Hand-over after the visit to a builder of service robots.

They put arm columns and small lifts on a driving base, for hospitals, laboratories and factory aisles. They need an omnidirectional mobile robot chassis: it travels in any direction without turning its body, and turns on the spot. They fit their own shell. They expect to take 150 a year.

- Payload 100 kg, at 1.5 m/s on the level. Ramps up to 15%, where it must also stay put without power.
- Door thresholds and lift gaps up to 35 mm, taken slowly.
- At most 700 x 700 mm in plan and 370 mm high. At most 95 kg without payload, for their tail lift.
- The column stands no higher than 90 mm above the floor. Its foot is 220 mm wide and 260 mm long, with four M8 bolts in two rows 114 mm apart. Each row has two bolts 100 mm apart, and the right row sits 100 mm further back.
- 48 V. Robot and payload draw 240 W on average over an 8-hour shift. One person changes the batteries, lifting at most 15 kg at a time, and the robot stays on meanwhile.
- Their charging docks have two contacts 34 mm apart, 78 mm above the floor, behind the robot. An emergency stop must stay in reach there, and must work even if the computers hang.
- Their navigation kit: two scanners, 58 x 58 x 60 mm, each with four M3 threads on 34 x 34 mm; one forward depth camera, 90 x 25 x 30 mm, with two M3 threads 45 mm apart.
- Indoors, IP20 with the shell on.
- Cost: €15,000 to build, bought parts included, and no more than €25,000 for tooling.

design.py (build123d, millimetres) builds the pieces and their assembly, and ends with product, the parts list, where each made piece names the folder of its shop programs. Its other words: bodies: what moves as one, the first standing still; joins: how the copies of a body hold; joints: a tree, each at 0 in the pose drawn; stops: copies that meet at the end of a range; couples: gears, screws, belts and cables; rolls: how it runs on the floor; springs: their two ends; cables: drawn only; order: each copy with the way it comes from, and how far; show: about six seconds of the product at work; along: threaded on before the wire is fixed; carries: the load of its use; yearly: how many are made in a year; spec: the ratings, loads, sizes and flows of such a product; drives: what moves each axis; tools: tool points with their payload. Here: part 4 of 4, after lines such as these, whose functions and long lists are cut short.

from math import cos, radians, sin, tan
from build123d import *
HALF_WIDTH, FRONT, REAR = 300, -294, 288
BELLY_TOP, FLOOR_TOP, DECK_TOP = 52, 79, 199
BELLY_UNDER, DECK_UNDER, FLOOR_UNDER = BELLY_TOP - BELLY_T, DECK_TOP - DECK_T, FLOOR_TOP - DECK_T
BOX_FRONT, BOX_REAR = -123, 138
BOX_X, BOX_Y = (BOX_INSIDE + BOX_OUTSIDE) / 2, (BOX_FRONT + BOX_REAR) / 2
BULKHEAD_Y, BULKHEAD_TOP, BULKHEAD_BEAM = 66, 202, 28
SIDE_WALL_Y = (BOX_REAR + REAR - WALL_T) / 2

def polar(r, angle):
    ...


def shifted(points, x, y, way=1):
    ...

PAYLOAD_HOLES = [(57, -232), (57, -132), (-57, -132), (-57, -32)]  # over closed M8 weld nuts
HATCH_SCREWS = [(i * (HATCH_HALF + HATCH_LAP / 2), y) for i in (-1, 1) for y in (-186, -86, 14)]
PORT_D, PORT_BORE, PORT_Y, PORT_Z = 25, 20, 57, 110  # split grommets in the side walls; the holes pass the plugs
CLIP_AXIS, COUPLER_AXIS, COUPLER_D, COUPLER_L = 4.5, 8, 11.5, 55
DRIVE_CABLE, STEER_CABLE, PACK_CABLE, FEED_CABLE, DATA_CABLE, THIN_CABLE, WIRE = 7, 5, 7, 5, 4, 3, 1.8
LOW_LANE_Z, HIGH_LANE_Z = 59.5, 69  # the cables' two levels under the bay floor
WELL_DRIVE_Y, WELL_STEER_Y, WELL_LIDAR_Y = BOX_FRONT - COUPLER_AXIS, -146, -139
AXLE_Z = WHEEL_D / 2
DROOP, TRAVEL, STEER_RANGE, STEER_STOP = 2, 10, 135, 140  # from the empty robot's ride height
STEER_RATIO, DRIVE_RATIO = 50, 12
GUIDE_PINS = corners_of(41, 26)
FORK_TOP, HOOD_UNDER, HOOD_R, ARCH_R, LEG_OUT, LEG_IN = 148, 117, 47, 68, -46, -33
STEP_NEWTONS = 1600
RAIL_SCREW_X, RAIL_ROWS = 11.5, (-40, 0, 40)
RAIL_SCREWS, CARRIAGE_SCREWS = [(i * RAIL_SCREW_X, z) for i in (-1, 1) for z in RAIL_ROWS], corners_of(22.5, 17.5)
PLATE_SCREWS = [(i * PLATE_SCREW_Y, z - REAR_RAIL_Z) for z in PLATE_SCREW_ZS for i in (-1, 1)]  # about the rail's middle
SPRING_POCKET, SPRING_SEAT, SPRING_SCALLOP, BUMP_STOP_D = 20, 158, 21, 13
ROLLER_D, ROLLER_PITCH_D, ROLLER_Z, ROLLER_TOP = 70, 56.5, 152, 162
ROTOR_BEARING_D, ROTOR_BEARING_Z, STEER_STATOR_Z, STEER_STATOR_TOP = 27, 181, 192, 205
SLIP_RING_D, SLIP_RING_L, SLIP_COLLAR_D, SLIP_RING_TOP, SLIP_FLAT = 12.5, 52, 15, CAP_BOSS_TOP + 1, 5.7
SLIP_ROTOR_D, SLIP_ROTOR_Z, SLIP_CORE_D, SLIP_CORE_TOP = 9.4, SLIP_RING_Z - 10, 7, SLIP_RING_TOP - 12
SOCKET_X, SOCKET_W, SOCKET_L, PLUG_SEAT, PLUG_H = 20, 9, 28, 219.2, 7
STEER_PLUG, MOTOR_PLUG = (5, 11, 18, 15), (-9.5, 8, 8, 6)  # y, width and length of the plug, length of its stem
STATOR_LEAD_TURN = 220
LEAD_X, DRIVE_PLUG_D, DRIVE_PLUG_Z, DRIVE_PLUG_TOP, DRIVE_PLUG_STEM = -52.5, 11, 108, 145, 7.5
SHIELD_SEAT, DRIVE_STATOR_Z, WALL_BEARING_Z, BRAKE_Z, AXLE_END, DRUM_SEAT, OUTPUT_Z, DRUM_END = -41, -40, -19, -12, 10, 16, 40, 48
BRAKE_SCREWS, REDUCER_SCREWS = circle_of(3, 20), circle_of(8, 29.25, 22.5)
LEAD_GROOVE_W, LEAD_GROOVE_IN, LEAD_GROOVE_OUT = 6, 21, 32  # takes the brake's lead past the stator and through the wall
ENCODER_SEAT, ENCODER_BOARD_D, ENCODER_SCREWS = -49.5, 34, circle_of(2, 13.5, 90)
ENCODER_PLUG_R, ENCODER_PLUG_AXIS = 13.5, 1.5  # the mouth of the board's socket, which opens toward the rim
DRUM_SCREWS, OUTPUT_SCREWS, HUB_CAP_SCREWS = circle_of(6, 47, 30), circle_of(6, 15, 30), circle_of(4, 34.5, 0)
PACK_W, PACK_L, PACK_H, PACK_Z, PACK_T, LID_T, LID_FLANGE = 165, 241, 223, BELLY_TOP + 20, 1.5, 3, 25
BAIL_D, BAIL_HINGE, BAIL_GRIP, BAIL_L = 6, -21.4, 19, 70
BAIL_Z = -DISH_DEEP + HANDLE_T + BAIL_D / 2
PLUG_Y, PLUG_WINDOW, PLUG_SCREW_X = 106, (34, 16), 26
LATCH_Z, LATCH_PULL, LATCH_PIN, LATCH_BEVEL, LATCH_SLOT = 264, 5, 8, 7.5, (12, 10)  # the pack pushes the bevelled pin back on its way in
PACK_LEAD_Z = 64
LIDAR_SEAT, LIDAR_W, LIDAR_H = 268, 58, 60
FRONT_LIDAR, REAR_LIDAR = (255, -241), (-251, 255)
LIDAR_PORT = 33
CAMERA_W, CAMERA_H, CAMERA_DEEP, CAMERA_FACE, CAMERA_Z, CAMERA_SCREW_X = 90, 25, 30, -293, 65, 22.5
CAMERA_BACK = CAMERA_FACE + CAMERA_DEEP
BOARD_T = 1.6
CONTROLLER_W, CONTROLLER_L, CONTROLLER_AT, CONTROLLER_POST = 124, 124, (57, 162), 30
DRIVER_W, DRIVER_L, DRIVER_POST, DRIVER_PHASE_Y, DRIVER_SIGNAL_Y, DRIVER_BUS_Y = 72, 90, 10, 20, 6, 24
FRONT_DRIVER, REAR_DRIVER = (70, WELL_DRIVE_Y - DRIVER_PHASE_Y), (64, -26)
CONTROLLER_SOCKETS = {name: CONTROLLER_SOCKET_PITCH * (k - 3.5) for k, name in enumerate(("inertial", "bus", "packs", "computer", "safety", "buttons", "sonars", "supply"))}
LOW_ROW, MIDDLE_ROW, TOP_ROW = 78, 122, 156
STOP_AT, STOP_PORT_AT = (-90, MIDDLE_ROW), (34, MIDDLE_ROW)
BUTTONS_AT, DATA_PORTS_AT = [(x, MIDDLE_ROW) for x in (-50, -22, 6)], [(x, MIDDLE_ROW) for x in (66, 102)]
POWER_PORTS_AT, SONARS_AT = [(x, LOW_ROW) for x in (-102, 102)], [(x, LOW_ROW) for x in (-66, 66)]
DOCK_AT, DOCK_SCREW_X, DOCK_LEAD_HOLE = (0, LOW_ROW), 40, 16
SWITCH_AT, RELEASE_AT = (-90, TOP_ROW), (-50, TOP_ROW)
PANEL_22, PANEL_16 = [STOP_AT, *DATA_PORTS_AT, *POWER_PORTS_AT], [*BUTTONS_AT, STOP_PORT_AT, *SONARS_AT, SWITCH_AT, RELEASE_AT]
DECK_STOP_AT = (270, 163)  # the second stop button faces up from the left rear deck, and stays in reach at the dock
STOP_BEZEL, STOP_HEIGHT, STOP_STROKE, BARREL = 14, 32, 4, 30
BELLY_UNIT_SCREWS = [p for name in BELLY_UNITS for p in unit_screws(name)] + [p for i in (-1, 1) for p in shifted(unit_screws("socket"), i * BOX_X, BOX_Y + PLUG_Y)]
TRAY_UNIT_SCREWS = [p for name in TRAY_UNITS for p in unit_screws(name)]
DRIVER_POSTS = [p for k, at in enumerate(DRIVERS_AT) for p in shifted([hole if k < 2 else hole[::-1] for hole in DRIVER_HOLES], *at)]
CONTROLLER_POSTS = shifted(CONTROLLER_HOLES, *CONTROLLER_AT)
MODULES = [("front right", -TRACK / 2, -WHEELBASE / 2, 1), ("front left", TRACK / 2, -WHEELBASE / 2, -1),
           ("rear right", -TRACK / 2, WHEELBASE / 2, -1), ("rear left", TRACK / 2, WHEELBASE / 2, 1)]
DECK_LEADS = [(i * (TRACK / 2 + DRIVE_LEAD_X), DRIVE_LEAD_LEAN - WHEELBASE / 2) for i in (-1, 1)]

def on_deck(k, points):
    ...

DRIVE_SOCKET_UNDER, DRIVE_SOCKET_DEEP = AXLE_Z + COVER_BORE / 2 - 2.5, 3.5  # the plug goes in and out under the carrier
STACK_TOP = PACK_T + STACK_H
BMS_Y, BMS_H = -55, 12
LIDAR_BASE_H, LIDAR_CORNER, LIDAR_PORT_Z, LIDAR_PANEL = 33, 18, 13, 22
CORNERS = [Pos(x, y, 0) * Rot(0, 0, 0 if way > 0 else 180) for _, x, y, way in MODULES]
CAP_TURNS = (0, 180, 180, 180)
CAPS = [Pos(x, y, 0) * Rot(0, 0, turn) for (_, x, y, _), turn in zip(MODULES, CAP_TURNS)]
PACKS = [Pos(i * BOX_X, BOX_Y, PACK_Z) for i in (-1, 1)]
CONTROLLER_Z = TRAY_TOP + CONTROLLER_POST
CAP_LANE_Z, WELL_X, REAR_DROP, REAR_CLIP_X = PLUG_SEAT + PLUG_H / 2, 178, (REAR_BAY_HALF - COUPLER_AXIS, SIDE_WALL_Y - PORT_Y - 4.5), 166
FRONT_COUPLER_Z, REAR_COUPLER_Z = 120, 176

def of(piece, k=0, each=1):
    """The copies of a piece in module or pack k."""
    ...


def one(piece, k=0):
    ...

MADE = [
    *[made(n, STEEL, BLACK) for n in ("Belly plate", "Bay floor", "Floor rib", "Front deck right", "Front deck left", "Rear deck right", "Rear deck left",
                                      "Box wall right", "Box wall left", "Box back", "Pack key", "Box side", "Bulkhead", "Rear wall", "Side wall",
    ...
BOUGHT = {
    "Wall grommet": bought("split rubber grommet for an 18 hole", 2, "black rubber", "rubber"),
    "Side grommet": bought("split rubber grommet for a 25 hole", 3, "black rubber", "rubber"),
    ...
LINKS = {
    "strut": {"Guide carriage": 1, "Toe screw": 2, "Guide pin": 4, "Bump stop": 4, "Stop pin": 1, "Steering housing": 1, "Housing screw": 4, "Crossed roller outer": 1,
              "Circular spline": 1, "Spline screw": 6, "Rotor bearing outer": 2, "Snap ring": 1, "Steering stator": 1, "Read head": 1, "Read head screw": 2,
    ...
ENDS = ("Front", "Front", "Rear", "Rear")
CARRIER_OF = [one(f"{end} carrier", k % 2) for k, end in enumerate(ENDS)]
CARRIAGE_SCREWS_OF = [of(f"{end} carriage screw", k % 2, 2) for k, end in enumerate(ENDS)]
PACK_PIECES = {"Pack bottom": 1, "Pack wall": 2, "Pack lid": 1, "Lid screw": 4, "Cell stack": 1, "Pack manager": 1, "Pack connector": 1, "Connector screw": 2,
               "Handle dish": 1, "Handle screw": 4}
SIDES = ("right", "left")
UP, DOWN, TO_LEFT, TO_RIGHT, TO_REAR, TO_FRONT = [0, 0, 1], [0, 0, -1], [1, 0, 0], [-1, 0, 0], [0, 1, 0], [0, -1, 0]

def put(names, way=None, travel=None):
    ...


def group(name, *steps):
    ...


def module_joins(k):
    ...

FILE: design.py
def module_order(k):
    name, x, y, way = MODULES[k]
    motor_side, hub_side, cap_side = [-way, 0, 0], [way, 0, 0], TO_LEFT if CAP_TURNS[k] else TO_RIGHT
    wall_side = TO_REAR if y < 0 else TO_LEFT if x < 0 else TO_RIGHT
    well_side, side = [-v for v in wall_side], k % 2
    at = lambda *pieces: [one(piece, k) for piece in pieces]
    bearing = lambda kind, j: [of(f"{kind} bearing {race}", k, 2)[j] for race in ("outer", "inner")]
    wheel = [put(f"@{name} wheel", hub_side, 80), put(of("Drum screw", k, 6), hub_side, 55)]
    if y < 0:
        on_bench = wheel
        in_frame = [put(of("Rail screw", side, len(RAIL_SCREWS)), wall_side, 50), put(of("Rail shim", side, len(RAIL_ROWS)), TO_LEFT if side else TO_RIGHT, 70)]
    else:
        shims = of("Plate shim", side, len(PLATE_SCREWS))
        on_bench = [put(one("Rail plate", side), wall_side, 10), put(of("Rear rail screw", side, len(RAIL_SCREWS)), wall_side, 15)]
        in_frame = [put(of("Plate screw", side, len(PLATE_SCREWS)), well_side, 25), put(shims[:2], DOWN, 100),
                    {"put": shims[2:], "path": [[0, 0, 30], [40 * v for v in wall_side], [0, -30, 0], [0, 0, 150]]}, *wheel]
    return [
        group(f"{name} wheel hub", put(at("Wheel hub")), put(bearing("Wheel", 0), hub_side, 35), put(bearing("Wheel", 1), hub_side, 25), put(at("Lip seal"), motor_side, 10)),
        group(f"{name} wheel", put(at("Rim")), {"put": at("Tyre"), "in_place": "poured"}),  # moulded on the rim
        group(f"{name} cover", put(at("Fin cover")), put(at("Drive socket"), hub_side, 15)),
        group(f"{name} drum", put(at("Hub drum")), put(at("Drum seal"), motor_side, 8)),
        group(f"{name} motor shaft", put(at("Motor shaft")), put(at("Drive rotor"), motor_side, 28), put(at("Encoder magnet"), motor_side, 5)),
        group(f"{name} shield", put(at("End shield")), put(bearing("Motor", 1), hub_side, 8)),
        group(f"{name} reducer", put(at("Reducer case", "Reducer output")), put(at("Reducer seal"), motor_side, 5)),
        group(f"{name} drive", put(at("Stub axle")), put(at("Axle dowel"), motor_side, 20), put(bearing("Motor", 0), motor_side, 35), put(at("Drive stator"), motor_side, 28),
              put(f"@{name} motor shaft", motor_side, 66), put(f"@{name} shield", motor_side, 10), put(at("Encoder board"), motor_side, 5), put(of("Encoder screw", k, 2), motor_side, 12),
              put(at("Brake", "Brake disc"), hub_side, 34), put(of("Brake screw", k, 3), hub_side, 40), put(at("Reducer sun"), hub_side, 20), put(at("Sun clip"), UP, 12),
              put(f"@{name} wheel hub", hub_side, 42), put(f"@{name} reducer", hub_side, 20), put(of("Reducer screw", k, len(REDUCER_SCREWS)), hub_side, 45),
              put(f"@{name} drum", hub_side, 38), put(of("Output screw", k, len(OUTPUT_SCREWS)), hub_side, 18), put(at("Hub cap"), hub_side, 8), put(of("Hub cap screw", k, 4), hub_side, 18)),
        group(f"{name} carrier", put(CARRIER_OF[k]), put(at("Stop pin"), UP, 20), put(at("Guide rail", "Guide carriage"), wall_side, 10),
              put(CARRIAGE_SCREWS_OF[k] + of("Toe screw", k, 2), well_side, 20)),
        group(f"{name} hub", put(at("Steering hub")), put(at("Cable tube"), UP, 12), put(at("Crossed roller outer", "Crossed roller inner"), DOWN, 15)),
        group(f"{name} steering shaft", put(at("Steering shaft")), put(at("Steering rotor"), DOWN, 35), put(at("Motor encoder ring"), UP, 6)),
        group(f"{name} housing", put(at("Steering housing")), put(bearing("Rotor", 0), UP, 38), put(bearing("Rotor", 1), UP, 34), put(at("Snap ring"), UP, 30),
              put(at("Steering stator"), UP, 25), put(f"@{name} steering shaft", UP, 50), put(at("Wave generator"), DOWN, 22), put(at("Wave circlip"), DOWN, 15),
              put(at("Circular spline"), DOWN, 28), put(of("Spline screw", k, 6), DOWN, 35)),
        group(f"{name} encoder hub", put(at("Encoder hub")), put(at("Output encoder ring"), UP, 16)),
        group(f"{name} cap", put(at("Steering cap")), put(at("Cap grommet"), UP, 10), put(at("Read head"), DOWN, 10), put(of("Read head screw", k, 2), DOWN, 12),
              put(at("Slip ring", "Slip ring rotor"), UP, 65), put(at("Slip ring set screw"), cap_side, 10), put(at("Tube seal"), DOWN, 10)),
        group(f"{name} module", put(at("Fork")), put(at("Hub dowel"), UP, 14), put(f"@{name} drive", hub_side, 105), put(f"@{name} cover", motor_side, 15),
              put(of("Axle screw", k, 4), motor_side, 45), put(f"@{name} carrier", UP, 110),
              put(f"@{name} hub", UP, 15), put(of("Fork screw", k, 6), UP, 30), put(at("Flexspline"), UP, 60), put(of("Flexspline screw", k, 6), UP, 25),
              put(f"@{name} housing", UP, 70), put(of("Housing screw", k, 4), UP, 65),  # the housing slides on while its rotor is turned, so that the teeth find their mesh
              put(f"@{name} encoder hub", UP, 18), put(at("Encoder set screw"), motor_side, 8),
              put(f"@{name} cap", UP, 60), put(of("Cap screw", k, 4), UP, 15),  # a cord draws the slip ring's lower lead through the tube and the fork's channel
              {"put": at("Drive plug"), "path": [[0, 0, DRIVE_SOCKET_DEEP + 0.2], [0, -60, 0]]},
              put(at("Stator plug"), UP, 10), put(of("Spring", k, 4), UP, 70), put(of("Bump stop", k, 4), UP, 70),
              *on_bench),
        put(f"@{name} module", DOWN, 200), put(of("Guide pin", k, 4), UP, 55), *in_frame, put(at("Steering plug"), UP, 10),
    ]


def pack_order(k):
    name = f"{SIDES[k]} pack"
    walls, lid_screws = of("Pack wall", k, 2), of("Lid screw", k, 4)
    return [
        group(f"{name} lid", put(one("Pack lid", k)), put([one("Handle dish", k), one("Handle bail", k)], UP, 12), put(of("Handle screw", k, 4), UP, 10)),
        group(name, put(one("Pack bottom", k)), put(walls[0], UP, 5), put(walls[1], UP, 230), put(one("Pack connector", k), UP, 230), put(of("Connector screw", k, 2), DOWN, 12),
              put(one("Cell stack", k), UP, 230), put(one("Pack manager", k), UP, 45), put(f"@{name} lid", UP, 30), put(lid_screws[:2], TO_FRONT, 10), put(lid_screws[2:], TO_REAR, 10)),
        put(f"@{name}", UP, 235), put([one("Latch body", k), one("Latch pin", k)], TO_REAR, 24),
    ]


FLOOR_NUTS = of("Payload nut", 0, len(PAYLOAD_HOLES)) + of("Driver post", 0, len(DRIVER_POSTS))
# Stitched MIG welds, and projection welds for the nuts, before the powder coat
FRAME_WELDS = [
    *[("Belly plate-1", other) for other in ("Floor rib-1", "Floor rib-2", "Bay floor-1", "Bulkhead-1", "Rear wall-1")],
    *[pair for k, side in enumerate(SIDES) for wall, back, front_deck, rear_deck in [(f"Box wall {side}-1", one("Box back", k), f"Front deck {side}-1", f"Rear deck {side}-1")] for pair in (
        ("Belly plate-1", wall), ("Belly plate-1", back), ("Belly plate-1", one("Side wall", k)), ("Belly plate-1", one("Box side", k)), ("Belly plate-1", front_deck),
        (wall, back), (wall, one("Box side", k)), (back, one("Box side", k)), (wall, front_deck), (wall, "Bulkhead-1"), (wall, "Bay floor-1"), (front_deck, "Bay floor-1"),
        (back, rear_deck), (rear_deck, "Rear wall-1"), (one("Side wall", k), "Rear wall-1"), (one("Side wall", k), wall), (one("Latch nut", k), back),
        (one("Pack key", k), wall))],
    *[(nut, "Bay floor-1") for nut in FLOOR_NUTS],
    *[(nut, one("Side wall", k)) for k in range(len(SIDES)) for nut in of("Plate nut", k, len(PLATE_SCREWS))],
]
CLIP_WALLS = dict(zip(of("Cable clip", 0, 2) + of("Coupler clip", 0, 4),
                      of("Box back", 0, 2) + [f"{piece} {side}-1" for piece in ("Box wall", "Rear deck") for side in SIDES]))
UNIT_PIECES = ["Contactor-1", "Precharge unit-1", "Converter 24 V-1", "Converter 12 V-1", "Safety relay-1", "Pack socket-1", "Pack socket-2"]
PANEL_PIECES = [*of("Push button", 0, 3), "Power switch-1", "Brake release-1", "Stop port-1", *of("Ultrasonic head", 0, 2), "Network port-1", "USB port-1", *of("Power port", 0, 2)]
UNIT_SCREWS = of("Unit screw", 0, len(BELLY_UNIT_SCREWS + TRAY_UNIT_SCREWS))
TRAY_UNIT_SCREW_COPIES = UNIT_SCREWS[len(BELLY_UNIT_SCREWS):]
ORDER = [
    group("floor", put("Bay floor-1"), put(FLOOR_NUTS, DOWN, 45)),
    *[group(f"{side} box back", put(one("Box back", k)), put(one("Latch nut", k), TO_REAR, 20)) for k, side in enumerate(SIDES)],
    *[group(f"{side} side wall", put(one("Side wall", k)), put(of("Plate nut", k, len(PLATE_SCREWS)), (TO_LEFT, TO_RIGHT)[k], 30)) for k, side in enumerate(SIDES)],
    put("Belly plate-1"), put(of("Floor rib", 0, 2), UP, 30), put(["Box wall right-1", "Box wall left-1"], UP, 40), put(of("Pack key", 0, 2), TO_REAR, 10),
    *[put(f"@{side} box back", TO_REAR, 160) for side in SIDES],
    put("Box side-1", TO_RIGHT, 10), put("Box side-2", TO_LEFT, 10), put("Bulkhead-1", UP, 250), *[put(f"@{side} side wall", TO_REAR, 160) for side in SIDES], put("Rear wall-1", TO_REAR, 35),
    put("@floor", UP, 260), put(["Rear deck right-1", "Rear deck left-1"], TO_REAR, 160), put("Front deck right-1", TO_RIGHT, 200), put("Front deck left-1", TO_LEFT, 200),
    put(of("Deck grommet", 0, len(DECK_LEADS)), UP, 10), put(["Wall grommet-1", "Side grommet-1"], TO_LEFT, 8), put(["Wall grommet-2", "Side grommet-2"], TO_RIGHT, 8),
    put("Well grommet-1", TO_RIGHT, 15), put("Well grommet-2", TO_LEFT, 15),
    put(of("Coupler clip", 0, 2), TO_FRONT, 10), put("Coupler clip-3", TO_LEFT, 10), put("Coupler clip-4", TO_RIGHT, 10),
    put(["Stop button-2", "Stop head-2"], UP, 35), put(one("Panel nut 22", len(PANEL_22)), DOWN, 35),
    *[step for k in range(len(MODULES)) for step in module_order(k)],
    put(of("Lead coupler", 0, 2), DOWN, 110), put(of("Lead coupler", 1, 2), UP, 60),
    put(["Stop button-1", "Stop head-1"], TO_REAR, 35), put(PANEL_PIECES, TO_REAR, 35),
    {"put": of("Panel nut 22", 0, len(PANEL_22)) + of("Panel nut 16", 0, len(PANEL_16)), "path": [[0, -170, 0], [0, 0, 260]]},
    put(["Dock block-1", *of("Dock contact", 0, 2)], TO_REAR, 10), put(of("Dock screw", 0, 2), TO_REAR, 45),
    *[{"put": [unit], "path": [aside, [0, 0, 160]]} for unit, aside in (("Pack combiner-1", [0, 10, 0]), ("Main fuse-1", [5, 0, 0]), ("Brake resistor-1", [-5, 0, 0]))],
    put(UNIT_PIECES, UP, 250), put(UNIT_SCREWS[:len(BELLY_UNIT_SCREWS)], UP, 250), put(of("Pack rest", 0, 8), UP, 20),
    put(of("Guide pad", 0, 4), TO_REAR, 20), put(of("Guide pad", 1, 4), TO_FRONT, 20), put(of("Pad screw", 0, 8), TO_REAR, 12), put(of("Pad screw", 1, 8), TO_FRONT, 12),
    put(of("Driver board", 0, 4), DOWN, 25), put(of("Driver screw", 0, len(DRIVER_POSTS)), DOWN, 28),
    group("camera", put("Camera bracket-1"), put(["Camera-1", "Camera bezel-1"], TO_FRONT, 5), put(of("Camera screw", 0, 2), TO_REAR, 10)),
    put("@camera", TO_FRONT, 55), put(of("Camera foot screw", 0, 2), UP, 45),
    group("front lidar", put("Front lidar bracket-1"), put("Lidar-1", UP, 5), put(of("Lidar screw", 0, 4), DOWN, 12)),
    put("@front lidar", UP, 40), put(of("Bracket screw", 0, 3), UP, 15),
    group("rear lidar", put("Rear lidar bracket-1"), put("Lidar-2", UP, 5), put(of("Lidar screw", 1, 4), DOWN, 12)),
    {"put": ["@rear lidar"], "path": [[0, 0, -15], [160, 0, 0], [0, 0, 150]]}, put(of("Tab screw", 0, 2), TO_REAR, 12),
    {"put": of("Shelf spacer", 0, 2), "path": [[0, 0, 30], [0, 80, 0]]}, put(of("Shelf screw", 0, 2), TO_LEFT, 25), put(of("Cable clip", 0, 2), TO_REAR, 20),
    group("tray", put("Controller tray-1"), put("Wall grommet-3", UP, 8), put("Inertial unit-1", UP, 5), put(TRAY_UNIT_SCREW_COPIES[:2], UP, 20)),
    {"put": ["@tray"], "path": [[0, BULKHEAD_BEAM + 1, 0], [0, 0, 150]]}, put(of("Tray screw", 0, 4), UP, 20),
    put(["Computer-1", "Router-1"], UP, 60), put(TRAY_UNIT_SCREW_COPIES[2:], UP, 20),
    put(of("Controller post", 0, len(CONTROLLER_POSTS)), UP, 20), put("Controller board-1", UP, 30), put(of("Controller screw", 0, len(CONTROLLER_POSTS)), UP, 12),
    put("Hatch cover-1", DOWN, 10), put(of("Hatch screw", 0, len(HATCH_SCREWS)), DOWN, 12),  # once every lead is plugged in
    *pack_order(0), *pack_order(1),
]

bodies, joints, stops, couples, drives, springs = {"frame": ["Belly plate-1"]}, [], [], [], [], []

for k, (name, x, y, way) in enumerate(MODULES):
    bodies.update({f"{name} {link}": [copy for piece, each in pieces.items() for copy in of(piece, k, each)] for link, pieces in LINKS.items()})
    bodies[f"{name} strut"] += [CARRIER_OF[k], *CARRIAGE_SCREWS_OF[k]]
    deck = f"{ENDS[k]} deck {SIDES[k % 2]}-1"
    joints += [
        {"name": f"{name} suspension", "type": "slide", "on": "frame", "moves": f"{name} strut", "at": [x, y, DECK_UNDER], "axis": UP, "range": [-DROOP, TRAVEL]},
        {"name": f"{name} steering", "type": "hinge", "on": f"{name} strut", "moves": f"{name} fork", "at": [x, y, ROLLER_Z], "axis": UP, "range": [-STEER_RANGE, STEER_RANGE]},
        {"name": f"{name} steering motor", "type": "hinge", "on": f"{name} strut", "moves": f"{name} steering rotor", "at": [x, y, ROTOR_BEARING_Z], "axis": UP},
        {"name": f"{name} drive", "type": "hinge", "on": f"{name} fork", "moves": f"{name} wheel", "at": [x, y, AXLE_Z], "axis": TO_LEFT},
        {"name": f"{name} drive motor", "type": "hinge", "on": f"{name} fork", "moves": f"{name} drive rotor", "at": [x + way * WALL_BEARING_Z, y, AXLE_Z], "axis": TO_LEFT}]
    stops += [{"joint": f"{name} suspension", "at": -DROOP, "between": [of("Guide pin", k, 4)[0], deck]},
              {"joint": f"{name} suspension", "at": TRAVEL, "between": [of("Bump stop", k, 4)[0], deck]}]
    couples += [{"follows": f"{name} steering motor", "drive": f"{name} steering", "ratio": -STEER_RATIO, "between": [one("Wave generator", k), one("Flexspline", k)], "unit": True},
                {"follows": f"{name} drive motor", "drive": f"{name} drive", "ratio": DRIVE_RATIO, "between": [one("Reducer sun", k), one("Reducer output", k)], "unit": True}]
    # steering 0.32 N m x 50 x 0.65; drive 0.64 N m (2.2 peak) x 12 x 0.94, 1.5 m/s on the 130 wheel
    drives += [{"joint": f"{name} steering", "by": [one("Steering stator", k), one("Steering rotor", k)], "rated": 10, "peak": 20, "speed": 360},
               {"joint": f"{name} drive", "by": [one("Drive stator", k), one("Drive rotor", k)], "rated": 7.2, "peak": 24.8, "speed": 1325, "brake": True}]
    springs += [{"copy": copy, "from": ["frame", [*at, DECK_UNDER]], "to": [f"{name} strut", [*at, SPRING_SEAT]]} for copy, at in zip(of("Spring", k, 4), on_deck(k, GUIDE_PINS))]
for k, side in enumerate(SIDES):
    way = 2 * k - 1
    bodies.update({f"{side} pack": [copy for piece, each in PACK_PIECES.items() for copy in of(piece, k, each)], f"{side} bail": of("Handle bail", k), f"{side} latch pin": of("Latch pin", k)})
    joints += [
        {"name": f"{side} latch", "type": "slide", "on": "frame", "moves": f"{side} latch pin", "at": [way * BOX_X, BOX_REAR, LATCH_Z], "axis": TO_REAR, "range": [0, LATCH_PULL],
         "holds_by": [one("Latch body", k), one("Latch pin", k)]},
        {"name": f"{side} pack lift", "type": "slide", "on": "frame", "moves": f"{side} pack", "at": [way * BOX_X, BOX_Y, PACK_Z], "axis": UP, "range": [0, PACK_H],
         "comes_out": True, "holds_by": "hand", "after": {f"{side} latch": LATCH_PULL}},  # its weight seats it and the latch pin locks it
        {"name": f"{side} handle", "type": "hinge", "on": f"{side} pack", "moves": f"{side} bail", "at": [way * (BOX_X + BAIL_HINGE), BOX_Y, PACK_Z + PACK_H + BAIL_Z],
         "axis": [0, -way, 0], "range": [0, 90], "holds_by": "hand"}]  # the handle's own spring lays it flat
for k, (name, at, axis) in enumerate((("rear stop", [STOP_AT[0], REAR, STOP_AT[1]], TO_FRONT), ("deck stop", [*DECK_STOP_AT, DECK_TOP], DOWN))):
    bodies[f"{name} head"] = of("Stop head", k)
    joints.append({"name": name, "type": "slide", "on": "frame", "moves": f"{name} head", "at": at, "axis": axis, "range": [0, STOP_STROKE],
                   "holds_by": [one("Stop button", k), one("Stop head", k)]})


# ---------------------------------------------------------------- cables
BEND = 3.2  # diameters


def cable(d, *corners):
    """Straight runs between corners (x, y, z, and the body if not the frame), with round bends."""
    points, owners = [Vector(*c[:3]) for c in corners], [c[3] if len(c) > 3 else "frame" for c in corners]
    ways = [(b - a).normalized() for a, b in zip(points, points[1:])]
    marks = [(owners[0], points[0], ways[0])]
    for body, corner, before, after in zip(owners[1:], points[1:], ways, ways[1:]):
        half = radians(before.get_angle(after)) / 2
        lead, inward = BEND * d * tan(half), (after - before).normalized() * BEND * d * (1 / cos(half) - 1)
        marks += [(body, corner - before * lead, before), (body, corner + inward, (before + after).normalized()), (body, corner + after * lead, after)]
    marks.append((owners[-1], points[-1], ways[-1]))
    apart = [mark for mark, following in zip(marks, marks[1:]) if (mark[1] - following[1]).length > 1] + marks[-1:]
    return {"d": d, "finish": "black rubber", "through": [[body, [round(v, 2) for v in at], [round(v, 3) for v in way]] for body, at, way in apart]}


def on(body, place, *points):
    return [(*(place * Pos(*p)).position, body) for p in points]


def sided(side, *points):
    return [(side * x, y, z) for x, y, z in points]


def low(*points):
    return [(x, y, LOW_LANE_Z) for x, y in points]


LOOP_Z, CHANNEL_Z, DECK_LANE_Z, OUTER_LANE_X, REAR_LANE_Y = SLIP_RING_TOP + BEND * DRIVE_CABLE, 140, 179.5, 116, BOX_REAR + CLIP_AXIS
FRONT_OUTER, FRONT_INNER = FRONT_DRIVER[0] + DRIVER_W / 2, FRONT_DRIVER[0] - DRIVER_W / 2  # the drivers' edges with sockets
REAR_OUTER, REAR_INNER = REAR_DRIVER[1] + DRIVER_W / 2, REAR_DRIVER[1] - DRIVER_W / 2
BARREL_END, RISER_Y, PORT_AT_Y = REAR - BARREL, 79, SIDE_WALL_Y - PORT_Y


def front_leads(side, from_axis, from_plug):
    """Through the front wheel well and its grommet; each lead forks before its two plugs."""
    y, hole, well_x = FRONT_DRIVER[1], (DECK_LEADS[1][0], DECK_LEADS[1][1] - 1), WELL_X - 8
    couple = lambda end: (WELL_X, WELL_DRIVE_Y, FRONT_COUPLER_Z + end * COUPLER_L / 2)
    return [
        cable(DRIVE_CABLE, *from_axis, *sided(side, (*hole, LOOP_Z), (*hole, DECK_LANE_Z), (hole[0], WELL_DRIVE_Y - 14, DECK_LANE_Z),
                                              (WELL_X, WELL_DRIVE_Y, DECK_LANE_Z + 6), couple(1))),
        cable(DRIVE_CABLE, *sided(side, couple(-1), *low((WELL_X, WELL_DRIVE_Y), (FRONT_OUTER, y + DRIVER_PHASE_Y)))),
        cable(THIN_CABLE, *sided(side, *low((134, WELL_DRIVE_Y - 5), (118, y + DRIVER_SIGNAL_Y), (FRONT_OUTER, y + DRIVER_SIGNAL_Y)))),
        cable(STEER_CABLE, *from_plug, *sided(side, (192, -170, CAP_LANE_Z), (158, -143, CAP_LANE_Z), (158, -143, 170), (well_x, WELL_STEER_Y, 110),
                                              *low((well_x, WELL_STEER_Y), (138, WELL_STEER_Y), (118, y - DRIVER_SIGNAL_Y), (FRONT_OUTER, y - DRIVER_SIGNAL_Y)))),
        cable(THIN_CABLE, *sided(side, *low((131, -154.5), (118, y - DRIVER_PHASE_Y), (FRONT_OUTER, y - DRIVER_PHASE_Y))))]


def rear_leads(side, from_axis, from_plug):
    """Down beside the deck's skirt, through the side wall, the arch and the rib."""
    x, steer_z = REAR_DRIVER[0], PORT_Z + 6.5
    couple = lambda end: (*REAR_DROP, REAR_COUPLER_Z + end * COUPLER_L / 2)
    return [
        cable(DRIVE_CABLE, *from_axis, *sided(side, (*REAR_DROP, LOOP_Z), couple(1))),
        cable(DRIVE_CABLE, *sided(side, couple(-1), (*REAR_DROP, PORT_Z), (95, REAR_DROP[1], PORT_Z), *low((x + DRIVER_PHASE_Y, 62), (x + DRIVER_PHASE_Y, REAR_OUTER)))),
        cable(STEER_CABLE, *from_plug, *sided(side, (abs(from_plug[-1][0]), REAR_LANE_Y, CAP_LANE_Z), (145, REAR_LANE_Y, CAP_LANE_Z), (145, REAR_LANE_Y, 185),
                                              (146, PORT_AT_Y, 145), (146, PORT_AT_Y, steer_z), (70, PORT_AT_Y, steer_z), (70, 75, 62),
                                              *low((x - DRIVER_PHASE_Y, 48), (x - DRIVER_PHASE_Y, REAR_OUTER)))),
        *[cable(THIN_CABLE, *sided(side, *low((x + i * (DRIVER_PHASE_Y - d / 2 - THIN_CABLE / 2), 38), (x + i * DRIVER_SIGNAL_Y, 22), (x + i * DRIVER_SIGNAL_Y, REAR_OUTER))))
          for i, d in ((1, DRIVE_CABLE), (-1, STEER_CABLE))]]


def module_cables(k):
    name, x, y, _ = MODULES[k]
    place, fork, strut = CORNERS[k], f"{name} fork", f"{name} strut"
    from_axis = on(strut, place, (0, 0, SLIP_RING_TOP), (0, 0, LOOP_Z))
    from_plug = on(strut, CAPS[k], (SOCKET_X + STEER_PLUG[1] / 2, STEER_PLUG[0], CAP_LANE_Z), (42, STEER_PLUG[0], CAP_LANE_Z))
    brake_z, lane_z, encoder_x = AXLE_Z + LEAD_GROOVE_OUT - 1, CAP_LANE_Z + 0.8, ENCODER_SEAT - BOARD_T - ENCODER_PLUG_AXIS
    riser = [(*polar(r, STATOR_LEAD_TURN), z) for r, z in ((26, STEER_STATOR_TOP), (21, lane_z))]
    return [
        cable(DRIVE_CABLE, *on(fork, place, (LEAD_X + DRIVE_PLUG_D / 2, 0, CHANNEL_Z), (0, 0, CHANNEL_Z), (0, 0, SLIP_ROTOR_Z))),
        *(front_leads if y < 0 else rear_leads)(1 if x > 0 else -1, from_axis, from_plug),
        cable(THIN_CABLE, *on(strut, CAPS[k], *riser, (2, -15, lane_z), (SOCKET_X - MOTOR_PLUG[1] / 2, MOTOR_PLUG[0], lane_z))),
        cable(THIN_CABLE, *on(fork, place, (LEG_OUT, 0, AXLE_Z + 26.5), (DRIVE_STATOR_Z, 0, AXLE_Z + 26.5))),
        cable(WIRE, *on(fork, place, (LEG_OUT, 0, brake_z), (WALL_BEARING_Z, 0, brake_z), (BRAKE_Z, 0, AXLE_Z + 23))),
        cable(WIRE, *on(fork, place, *[(encoder_x, 0, z) for z in (DRIVE_SOCKET_UNDER, AXLE_Z + ENCODER_PLUG_R)]))]


def pack_cables(k):
    body, side, edge, z, y = f"{SIDES[k]} pack", 2 * k - 1, BMS_Y + 30, STACK_TOP + BMS_H / 2, BOX_Y + PLUG_Y
    return [*[cable(FEED_CABLE, *on(body, PACKS[k], (x, edge, z), (x, 0, STACK_TOP + FEED_CABLE / 2))) for x in (-40, 40)],
            *[cable(d, *on(body, PACKS[k], (x, edge, z), (x, PLUG_Y, z), (x, PLUG_Y, 28))) for d, x in ((PACK_CABLE, 10), (THIN_CABLE, -10))],
            *[cable(d, *sided(side, (BOX_X - 20, y + beside, PACK_LEAD_Z), (55, y + beside, PACK_LEAD_Z))) for d, beside in ((PACK_CABLE, -2), (THIN_CABLE, 4.5))]]


def driver_feeds(side):
    """From the contactor over the combiner, and forward between the drivers."""
    start = lambda lane: [(lane - 32, 145, 88), (lane, 84, 88)]
    return [cable(FEED_CABLE, *start(5 * side), *sided(side, *low((5, 46), (5, FRONT_DRIVER[1]), (FRONT_INNER, FRONT_DRIVER[1])))),
            cable(FEED_CABLE, *start(12 * side), *sided(side, (12, 46, 65), (12, 10, 65), (12, -92, HIGH_LANE_Z), (44, -92, HIGH_LANE_Z - 2),
                                                        *low((REAR_DRIVER[0], -92), (REAR_DRIVER[0], REAR_INNER))))]


def bus_link(side):
    x, y = REAR_DRIVER[0] - DRIVER_BUS_Y, FRONT_DRIVER[1] + DRIVER_BUS_Y
    return cable(DATA_CABLE, *sided(side, *low((x, REAR_INNER), (x, -80), (18, -102), (18, y), (FRONT_INNER, y))))


def to_bus_end(side):
    x = REAR_DRIVER[0] + DRIVER_BUS_Y
    return sided(side, (105, 86, 104), (105, 62, 62), *low((OUTER_LANE_X, 42), (OUTER_LANE_X, -82), (x, -82), (x, REAR_INNER)))


def from_controller(socket, d, under, *corners):
    """Out of a socket under the controller's edge, and down toward the tray's slot."""
    edge, y, z = CONTROLLER_AT[0] - CONTROLLER_W / 2, CONTROLLER_AT[1] + CONTROLLER_SOCKETS[socket], CONTROLLER_Z - 2.5
    x = edge - BEND * d
    return cable(d, (edge, y, z), *([(x, y, z), (x, y, under)] if under else []), *[c if len(c) == 3 else (*c, y, z) for c in corners])


def from_panel(at, y):
    return [(at[0], BARREL_END, at[1]), (at[0], y, at[1])]


def panel_link(first, second):
    return cable(THIN_CABLE, *from_panel((first[0] + 3, first[1]), 248), *from_panel((second[0] - 3, second[1]), 248)[::-1])


STOP_LEAD_Z = DECK_TOP - BARREL + 5  # over the rear left fork's sweep at full bump


def deck_stop_lead():
    """From the side of the contact block, slantwise to the back of the battery box."""
    x, y = DECK_STOP_AT
    return [(*shifted([polar(11, 225)], x, y)[0], STOP_LEAD_Z), (x - (y - REAR_LANE_Y), REAR_LANE_Y, STOP_LEAD_Z)]


LIDAR_LEAD_Z = LIDAR_SEAT + LIDAR_PORT_Z
# Rails
#   48 V, 40 A fuse: two 15S packs, each with its manager, through the combiner, which the power switch turns on; it also takes the charge port and the dock,
#     whose contacts are dead until a charger is on them. Braking current goes back into the packs; when they are full, the chopper puts the brake resistor
#     across the rail at 57 V, where it takes 2.7 kW against 2.3 from the drives at their peak
#   48 V branches, each with its breaker: the two converters, 3 A each, and the payload's outlet, 15 A
#   48 V drives, 80 A contactor: one 2 x 2.5 mm2 feed to each driver board, fused 25 A, 58 V there. The precharge unit lies across the open contactor: at each start and
#     reset it fills the boards' 1088 uF through 6.8 ohm, at 8 A and in 30 ms, and feeds the coil only once less than 2 V is left, so that under 30 A flow on closing
#   24 V 3 A converter: safety relay, through it the precharge unit and the contactor's coil, and two wires of the drivers' bus cable: ENABLE through the relay's contacts, FREE through the key switch
#   12 V 8 A converter: computer, router, both lidars (over their Ethernet cables) and the controller; 5 V and 3.3 V are made on the boards
# Loads
#   drive motor (5.5 A, 19 A peak), its brake (24 V 0.3 A) and its encoder board: their leads end in the socket on the fin cover; from there a 7 mm cable with
#     3 x 1.5 mm2 turns with the fork and ends on the slip ring's rotor. A second one runs from the slip ring's case through the coupler to one channel of the driver board,
#     where the phases have a 30 A plug of their own. Each phase has five rings, and the driver holds the peak for 2 s at most. Brake and encoder have seven rings,
#     and two more, grounded, lie between them and the phases
#   steering motor (3 A, 6 A peak) and its two encoder rings: the stator's lead is plugged on top of the cap, and the 5 mm cable goes to the other channel
#   driver boards: CAN from the controller, looped from board to board; the relay's lead goes into the last free socket, with 120 ohm in its plug.
#     Every CAN and RS-485 socket has a TVS array; at the controller the supply, the safety relay and the buttons have plugs of 2, 3 and 5 pins, and the data leads 4
#   both stop buttons and the stop port: in series in the safety relay's two channels; the third push button resets it, through the contactor's mirror contact,
#     so that a welded contactor blocks the restart. The relay drops the contactor, the precharge path and ENABLE, which is the brake coils' own supply,
#     so the brakes close at any speed and whatever the processors do
#   key switch: puts FREE on the brake coils, past the processors, so that the robot can be pushed; its second contact opens the stop circuit.
#     With flat packs, a charger on the port feeds it
#   pack managers and combiner: CAN to the controller, with each pack's charge, current and temperature, and the charger's presence
#   push buttons, ultrasonic heads, inertial unit: inputs of the controller; depth camera: the computer's USB; lidars: the router
# Speeds, which the controller holds: 1.5 m/s on floors with joints up to 5 high. A higher edge, marked in the map or seen by the depth camera, is taken camera first at 0.25 m/s
cables = [
    *[c for k in range(len(MODULES)) for c in module_cables(k)], *pack_cables(0), *pack_cables(1),
    # 48 V
    cable(PACK_CABLE, (-55, 112, 75), (-84, 112, 73), (-84, 139, 70)),
    cable(PACK_CABLE, (-75, 160, 68), (-60, 160, 68)),
    *driver_feeds(-1), *driver_feeds(1),
    cable(PACK_CABLE, (0, REAR, DOCK_AT[1]), (0, 247, DOCK_AT[1] - 6), (113, 247, 62), (113, 128, 62), (55, 128, 64)),
    cable(PACK_CABLE, *from_panel(POWER_PORTS_AT[1], 126), (55, 126, 76)),
    cable(FEED_CABLE, (POWER_PORTS_AT[0][0], BARREL_END, LOW_ROW), (POWER_PORTS_AT[0][0], 175, 70)),
    cable(FEED_CABLE, (44, 158, 78), (44, 158, 99), (44, 122, 99), (44, 122, 82)),
    cable(THIN_CABLE, *from_panel(SWITCH_AT, 247), (SWITCH_AT[0], 247, 134), (-48, 98, 134), (-48, 98, 82)),
    cable(THIN_CABLE, (-80, 175, 68), (-80, 189, 68)),
    cable(THIN_CABLE, (-82, 170, 78), (-82, 170, 92), (-64, 183, 92), (20, 183, 92), (50, 200, 92), (50, 200, 80)),
    # 24 V and the stop circuit
    cable(THIN_CABLE, (-38, 212, 68), (-11.5, 212, 68)),
    cable(THIN_CABLE, (-6, 187, 75), (-20, 179, 75)),
    cable(THIN_CABLE, (-38, 242, 66), (-11.5, 238, 66)),
    cable(DATA_CABLE, (-48, 241, 72), (-48, 241, 109), (-48, 172, 109), (-48, 172, 96)),
    cable(THIN_CABLE, *from_panel(STOP_AT, 220), (-11.5, 220, 110)),
    cable(THIN_CABLE, *deck_stop_lead(), (175, REAR_LANE_Y, STOP_LEAD_Z), (175, PORT_AT_Y, PORT_Z - 7),
          (110, PORT_AT_Y, PORT_Z - 7), (70, 194, PORT_Z - 7), (11.5, 194, PORT_Z - 7)),
    cable(THIN_CABLE, *from_panel(STOP_PORT_AT, 226), (11.5, 226, 110)),
    cable(THIN_CABLE, (BUTTONS_AT[2][0] + 3, BARREL_END, MIDDLE_ROW), (BUTTONS_AT[2][0] + 3, 243, 112)),
    cable(THIN_CABLE, *from_panel(RELEASE_AT, 246), (-6, 238, 140), (-6, 238, 118)),
    cable(DATA_CABLE, (-6, 187, 106), (-6, 135, 106), *to_bus_end(-1)),
    from_controller("safety", THIN_CABLE, 136, (2, 195, 136), (2, 195, 118)),
    # 12 V
    cable(THIN_CABLE, (76, 232, 80), (76, 232, 167), (76, 199, 167)),
    cable(THIN_CABLE, (44, 232, 80), (44, 232, 146), (-40, 232, 146), (-40, 232, 174), (-40, 211, 174)),
    from_controller("supply", THIN_CABLE, 138, (58, 218, 138), (58, 218, 80)),
    # drive bus and packs
    from_controller("bus", DATA_CABLE, 128, *to_bus_end(1)),
    bus_link(1), cable(DATA_CABLE, *low(*[(side * FRONT_INNER, FRONT_DRIVER[1] - DRIVER_BUS_Y) for side in (1, -1)])), bus_link(-1),
    from_controller("packs", THIN_CABLE, 120, (22, 130, 112), (22, 130, 82)),
    # buttons and sensors
    from_controller("buttons", THIN_CABLE, 130, *from_panel((BUTTONS_AT[0][0] - 3, MIDDLE_ROW), 236)[::-1]),
    panel_link(*BUTTONS_AT[:2]), panel_link(*BUTTONS_AT[1:]),
    from_controller("sonars", THIN_CABLE, 140, (-69, 247, 140), *from_panel((-69, LOW_ROW), 247)[::-1]),
    cable(THIN_CABLE, *from_panel((-63, LOW_ROW), 247), (-63, 247, 100), (66, 247, 100), *from_panel(SONARS_AT[1], 247)[::-1]),
    from_controller("inertial", THIN_CABLE, 160, (-14.6, 95, 160)),
    cable(DATA_CABLE, (0, CAMERA_BACK, CAMERA_Z), (0, RISER_Y, CAMERA_Z), (0, RISER_Y, 118), (-12, 123, 118), (-12, 123, 174), (-26, 123, 174)),
    cable(DATA_CABLE, (FRONT_LIDAR[0] - LIDAR_PORT, FRONT_LIDAR[1], LIDAR_LEAD_Z), (200, FRONT_LIDAR[1], LIDAR_LEAD_Z), (200, -190, LIDAR_LEAD_Z), (200, -133, 235),
          (158, -133, 235), (158, -133, 170), (166, WELL_LIDAR_Y, 110), (166, WELL_LIDAR_Y, HIGH_LANE_Z), (121, WELL_LIDAR_Y, HIGH_LANE_Z), (121, 42, HIGH_LANE_Z), (57, 83, 80), (57, 83, 170), (57, 123, 170)),
    cable(DATA_CABLE, *[(REAR_LIDAR[0], REAR_LIDAR[1] - back, LIDAR_LEAD_Z) for back in (LIDAR_PORT, 48)], (-138, 207, LIDAR_LEAD_Z - 12), (-138, 240, 166), (48, 240, 166), (48, 199, 166)),
    # computer
    from_controller("computer", DATA_CABLE, None, (-26,)),
    cable(DATA_CABLE, (38, 149, 167), (-26, 149, 167)),
    cable(DATA_CABLE, *from_panel(DATA_PORTS_AT[0], 238), (66, 238, 168), (66, 199, 168)),
    cable(DATA_CABLE, *from_panel(DATA_PORTS_AT[1], 244), (102, 244, 178), (-56, 244, 178), (-56, 211, 178)),
]


def steered(angles):
    return {f"{name} steering": angle for (name, *_), angle in zip(MODULES, angles)}


SPIN = 43  # wheels square to the diagonals, for a turn on the spot
product = {
    "name": "Four-wheel steer-and-drive mobile base, 100 kg",
    "yearly": 150,
    "pieces": {**{name: piece for entry in MADE for name, piece in entry.items()}, **BOUGHT},
    "bodies": bodies,
    "joins": [*[[a, b, "weld"] for a, b in FRAME_WELDS], *[join for k in range(len(MODULES)) for join in module_joins(k)],
              *[[wall, one("Pack bottom", k), "weld"] for k in (0, 1) for wall in of("Pack wall", k, 2)], *[[*of("Pack wall", k, 2), "weld"] for k in (0, 1)],
              *[[one(a, k), one(b, k), "glue"] for k in (0, 1) for a, b in (("Cell stack", "Pack bottom"), ("Pack manager", "Cell stack"))],
              *[[clip, wall, "glue"] for clip, wall in CLIP_WALLS.items()], *[[one("Lead coupler", k), one("Coupler clip", k), "clamp"] for k in range(len(MODULES))],
              *[[one("Well grommet", k), f"Box wall {side}-1", "glue"] for k, side in enumerate(SIDES)],
              *[[contact, "Dock block-1", "glue"] for contact in of("Dock contact", 0, 2)]],  # the contacts are moulded into their block
    "joints": joints,
    "stops": stops,
    "couples": couples,
    "springs": springs,
    "drives": drives,
    "rolls": {"along": TO_FRONT, "wheels": [[f"{name} drive", one("Tyre", k)] for k, (name, *_) in enumerate(MODULES)]},
    "tools": [{"on": "Bay floor-1", "at": [0, -100, FLOOR_TOP], "payload_kg": 100}],
    "carries": [{"on": ["Bay floor-1"], "newtons": 981}],
    "cables": cables,
    "order": ORDER,
    "show": [{"move": {"roll": 400}, "seconds": 1.5},
             {"move": steered([90] * 4), "seconds": 1},
             {"move": steered([SPIN, -SPIN, -SPIN, SPIN]), "seconds": 1},
             {"move": steered([0] * 4), "seconds": 0.6},
             {"move": {"roll": 0}, "seconds": 1.5}],
    "spec": {"size": [600, 622, 322], "grams": 85000, "volts": 48, "watts": 240, "ip": 20, "run_hours": 8,
             "loads": [{"on": "Tyre-1", "newtons": STEP_NEWTONS, "way": TO_REAR, "at": [*MODULES[0][1:3], AXLE_Z]}]},
}
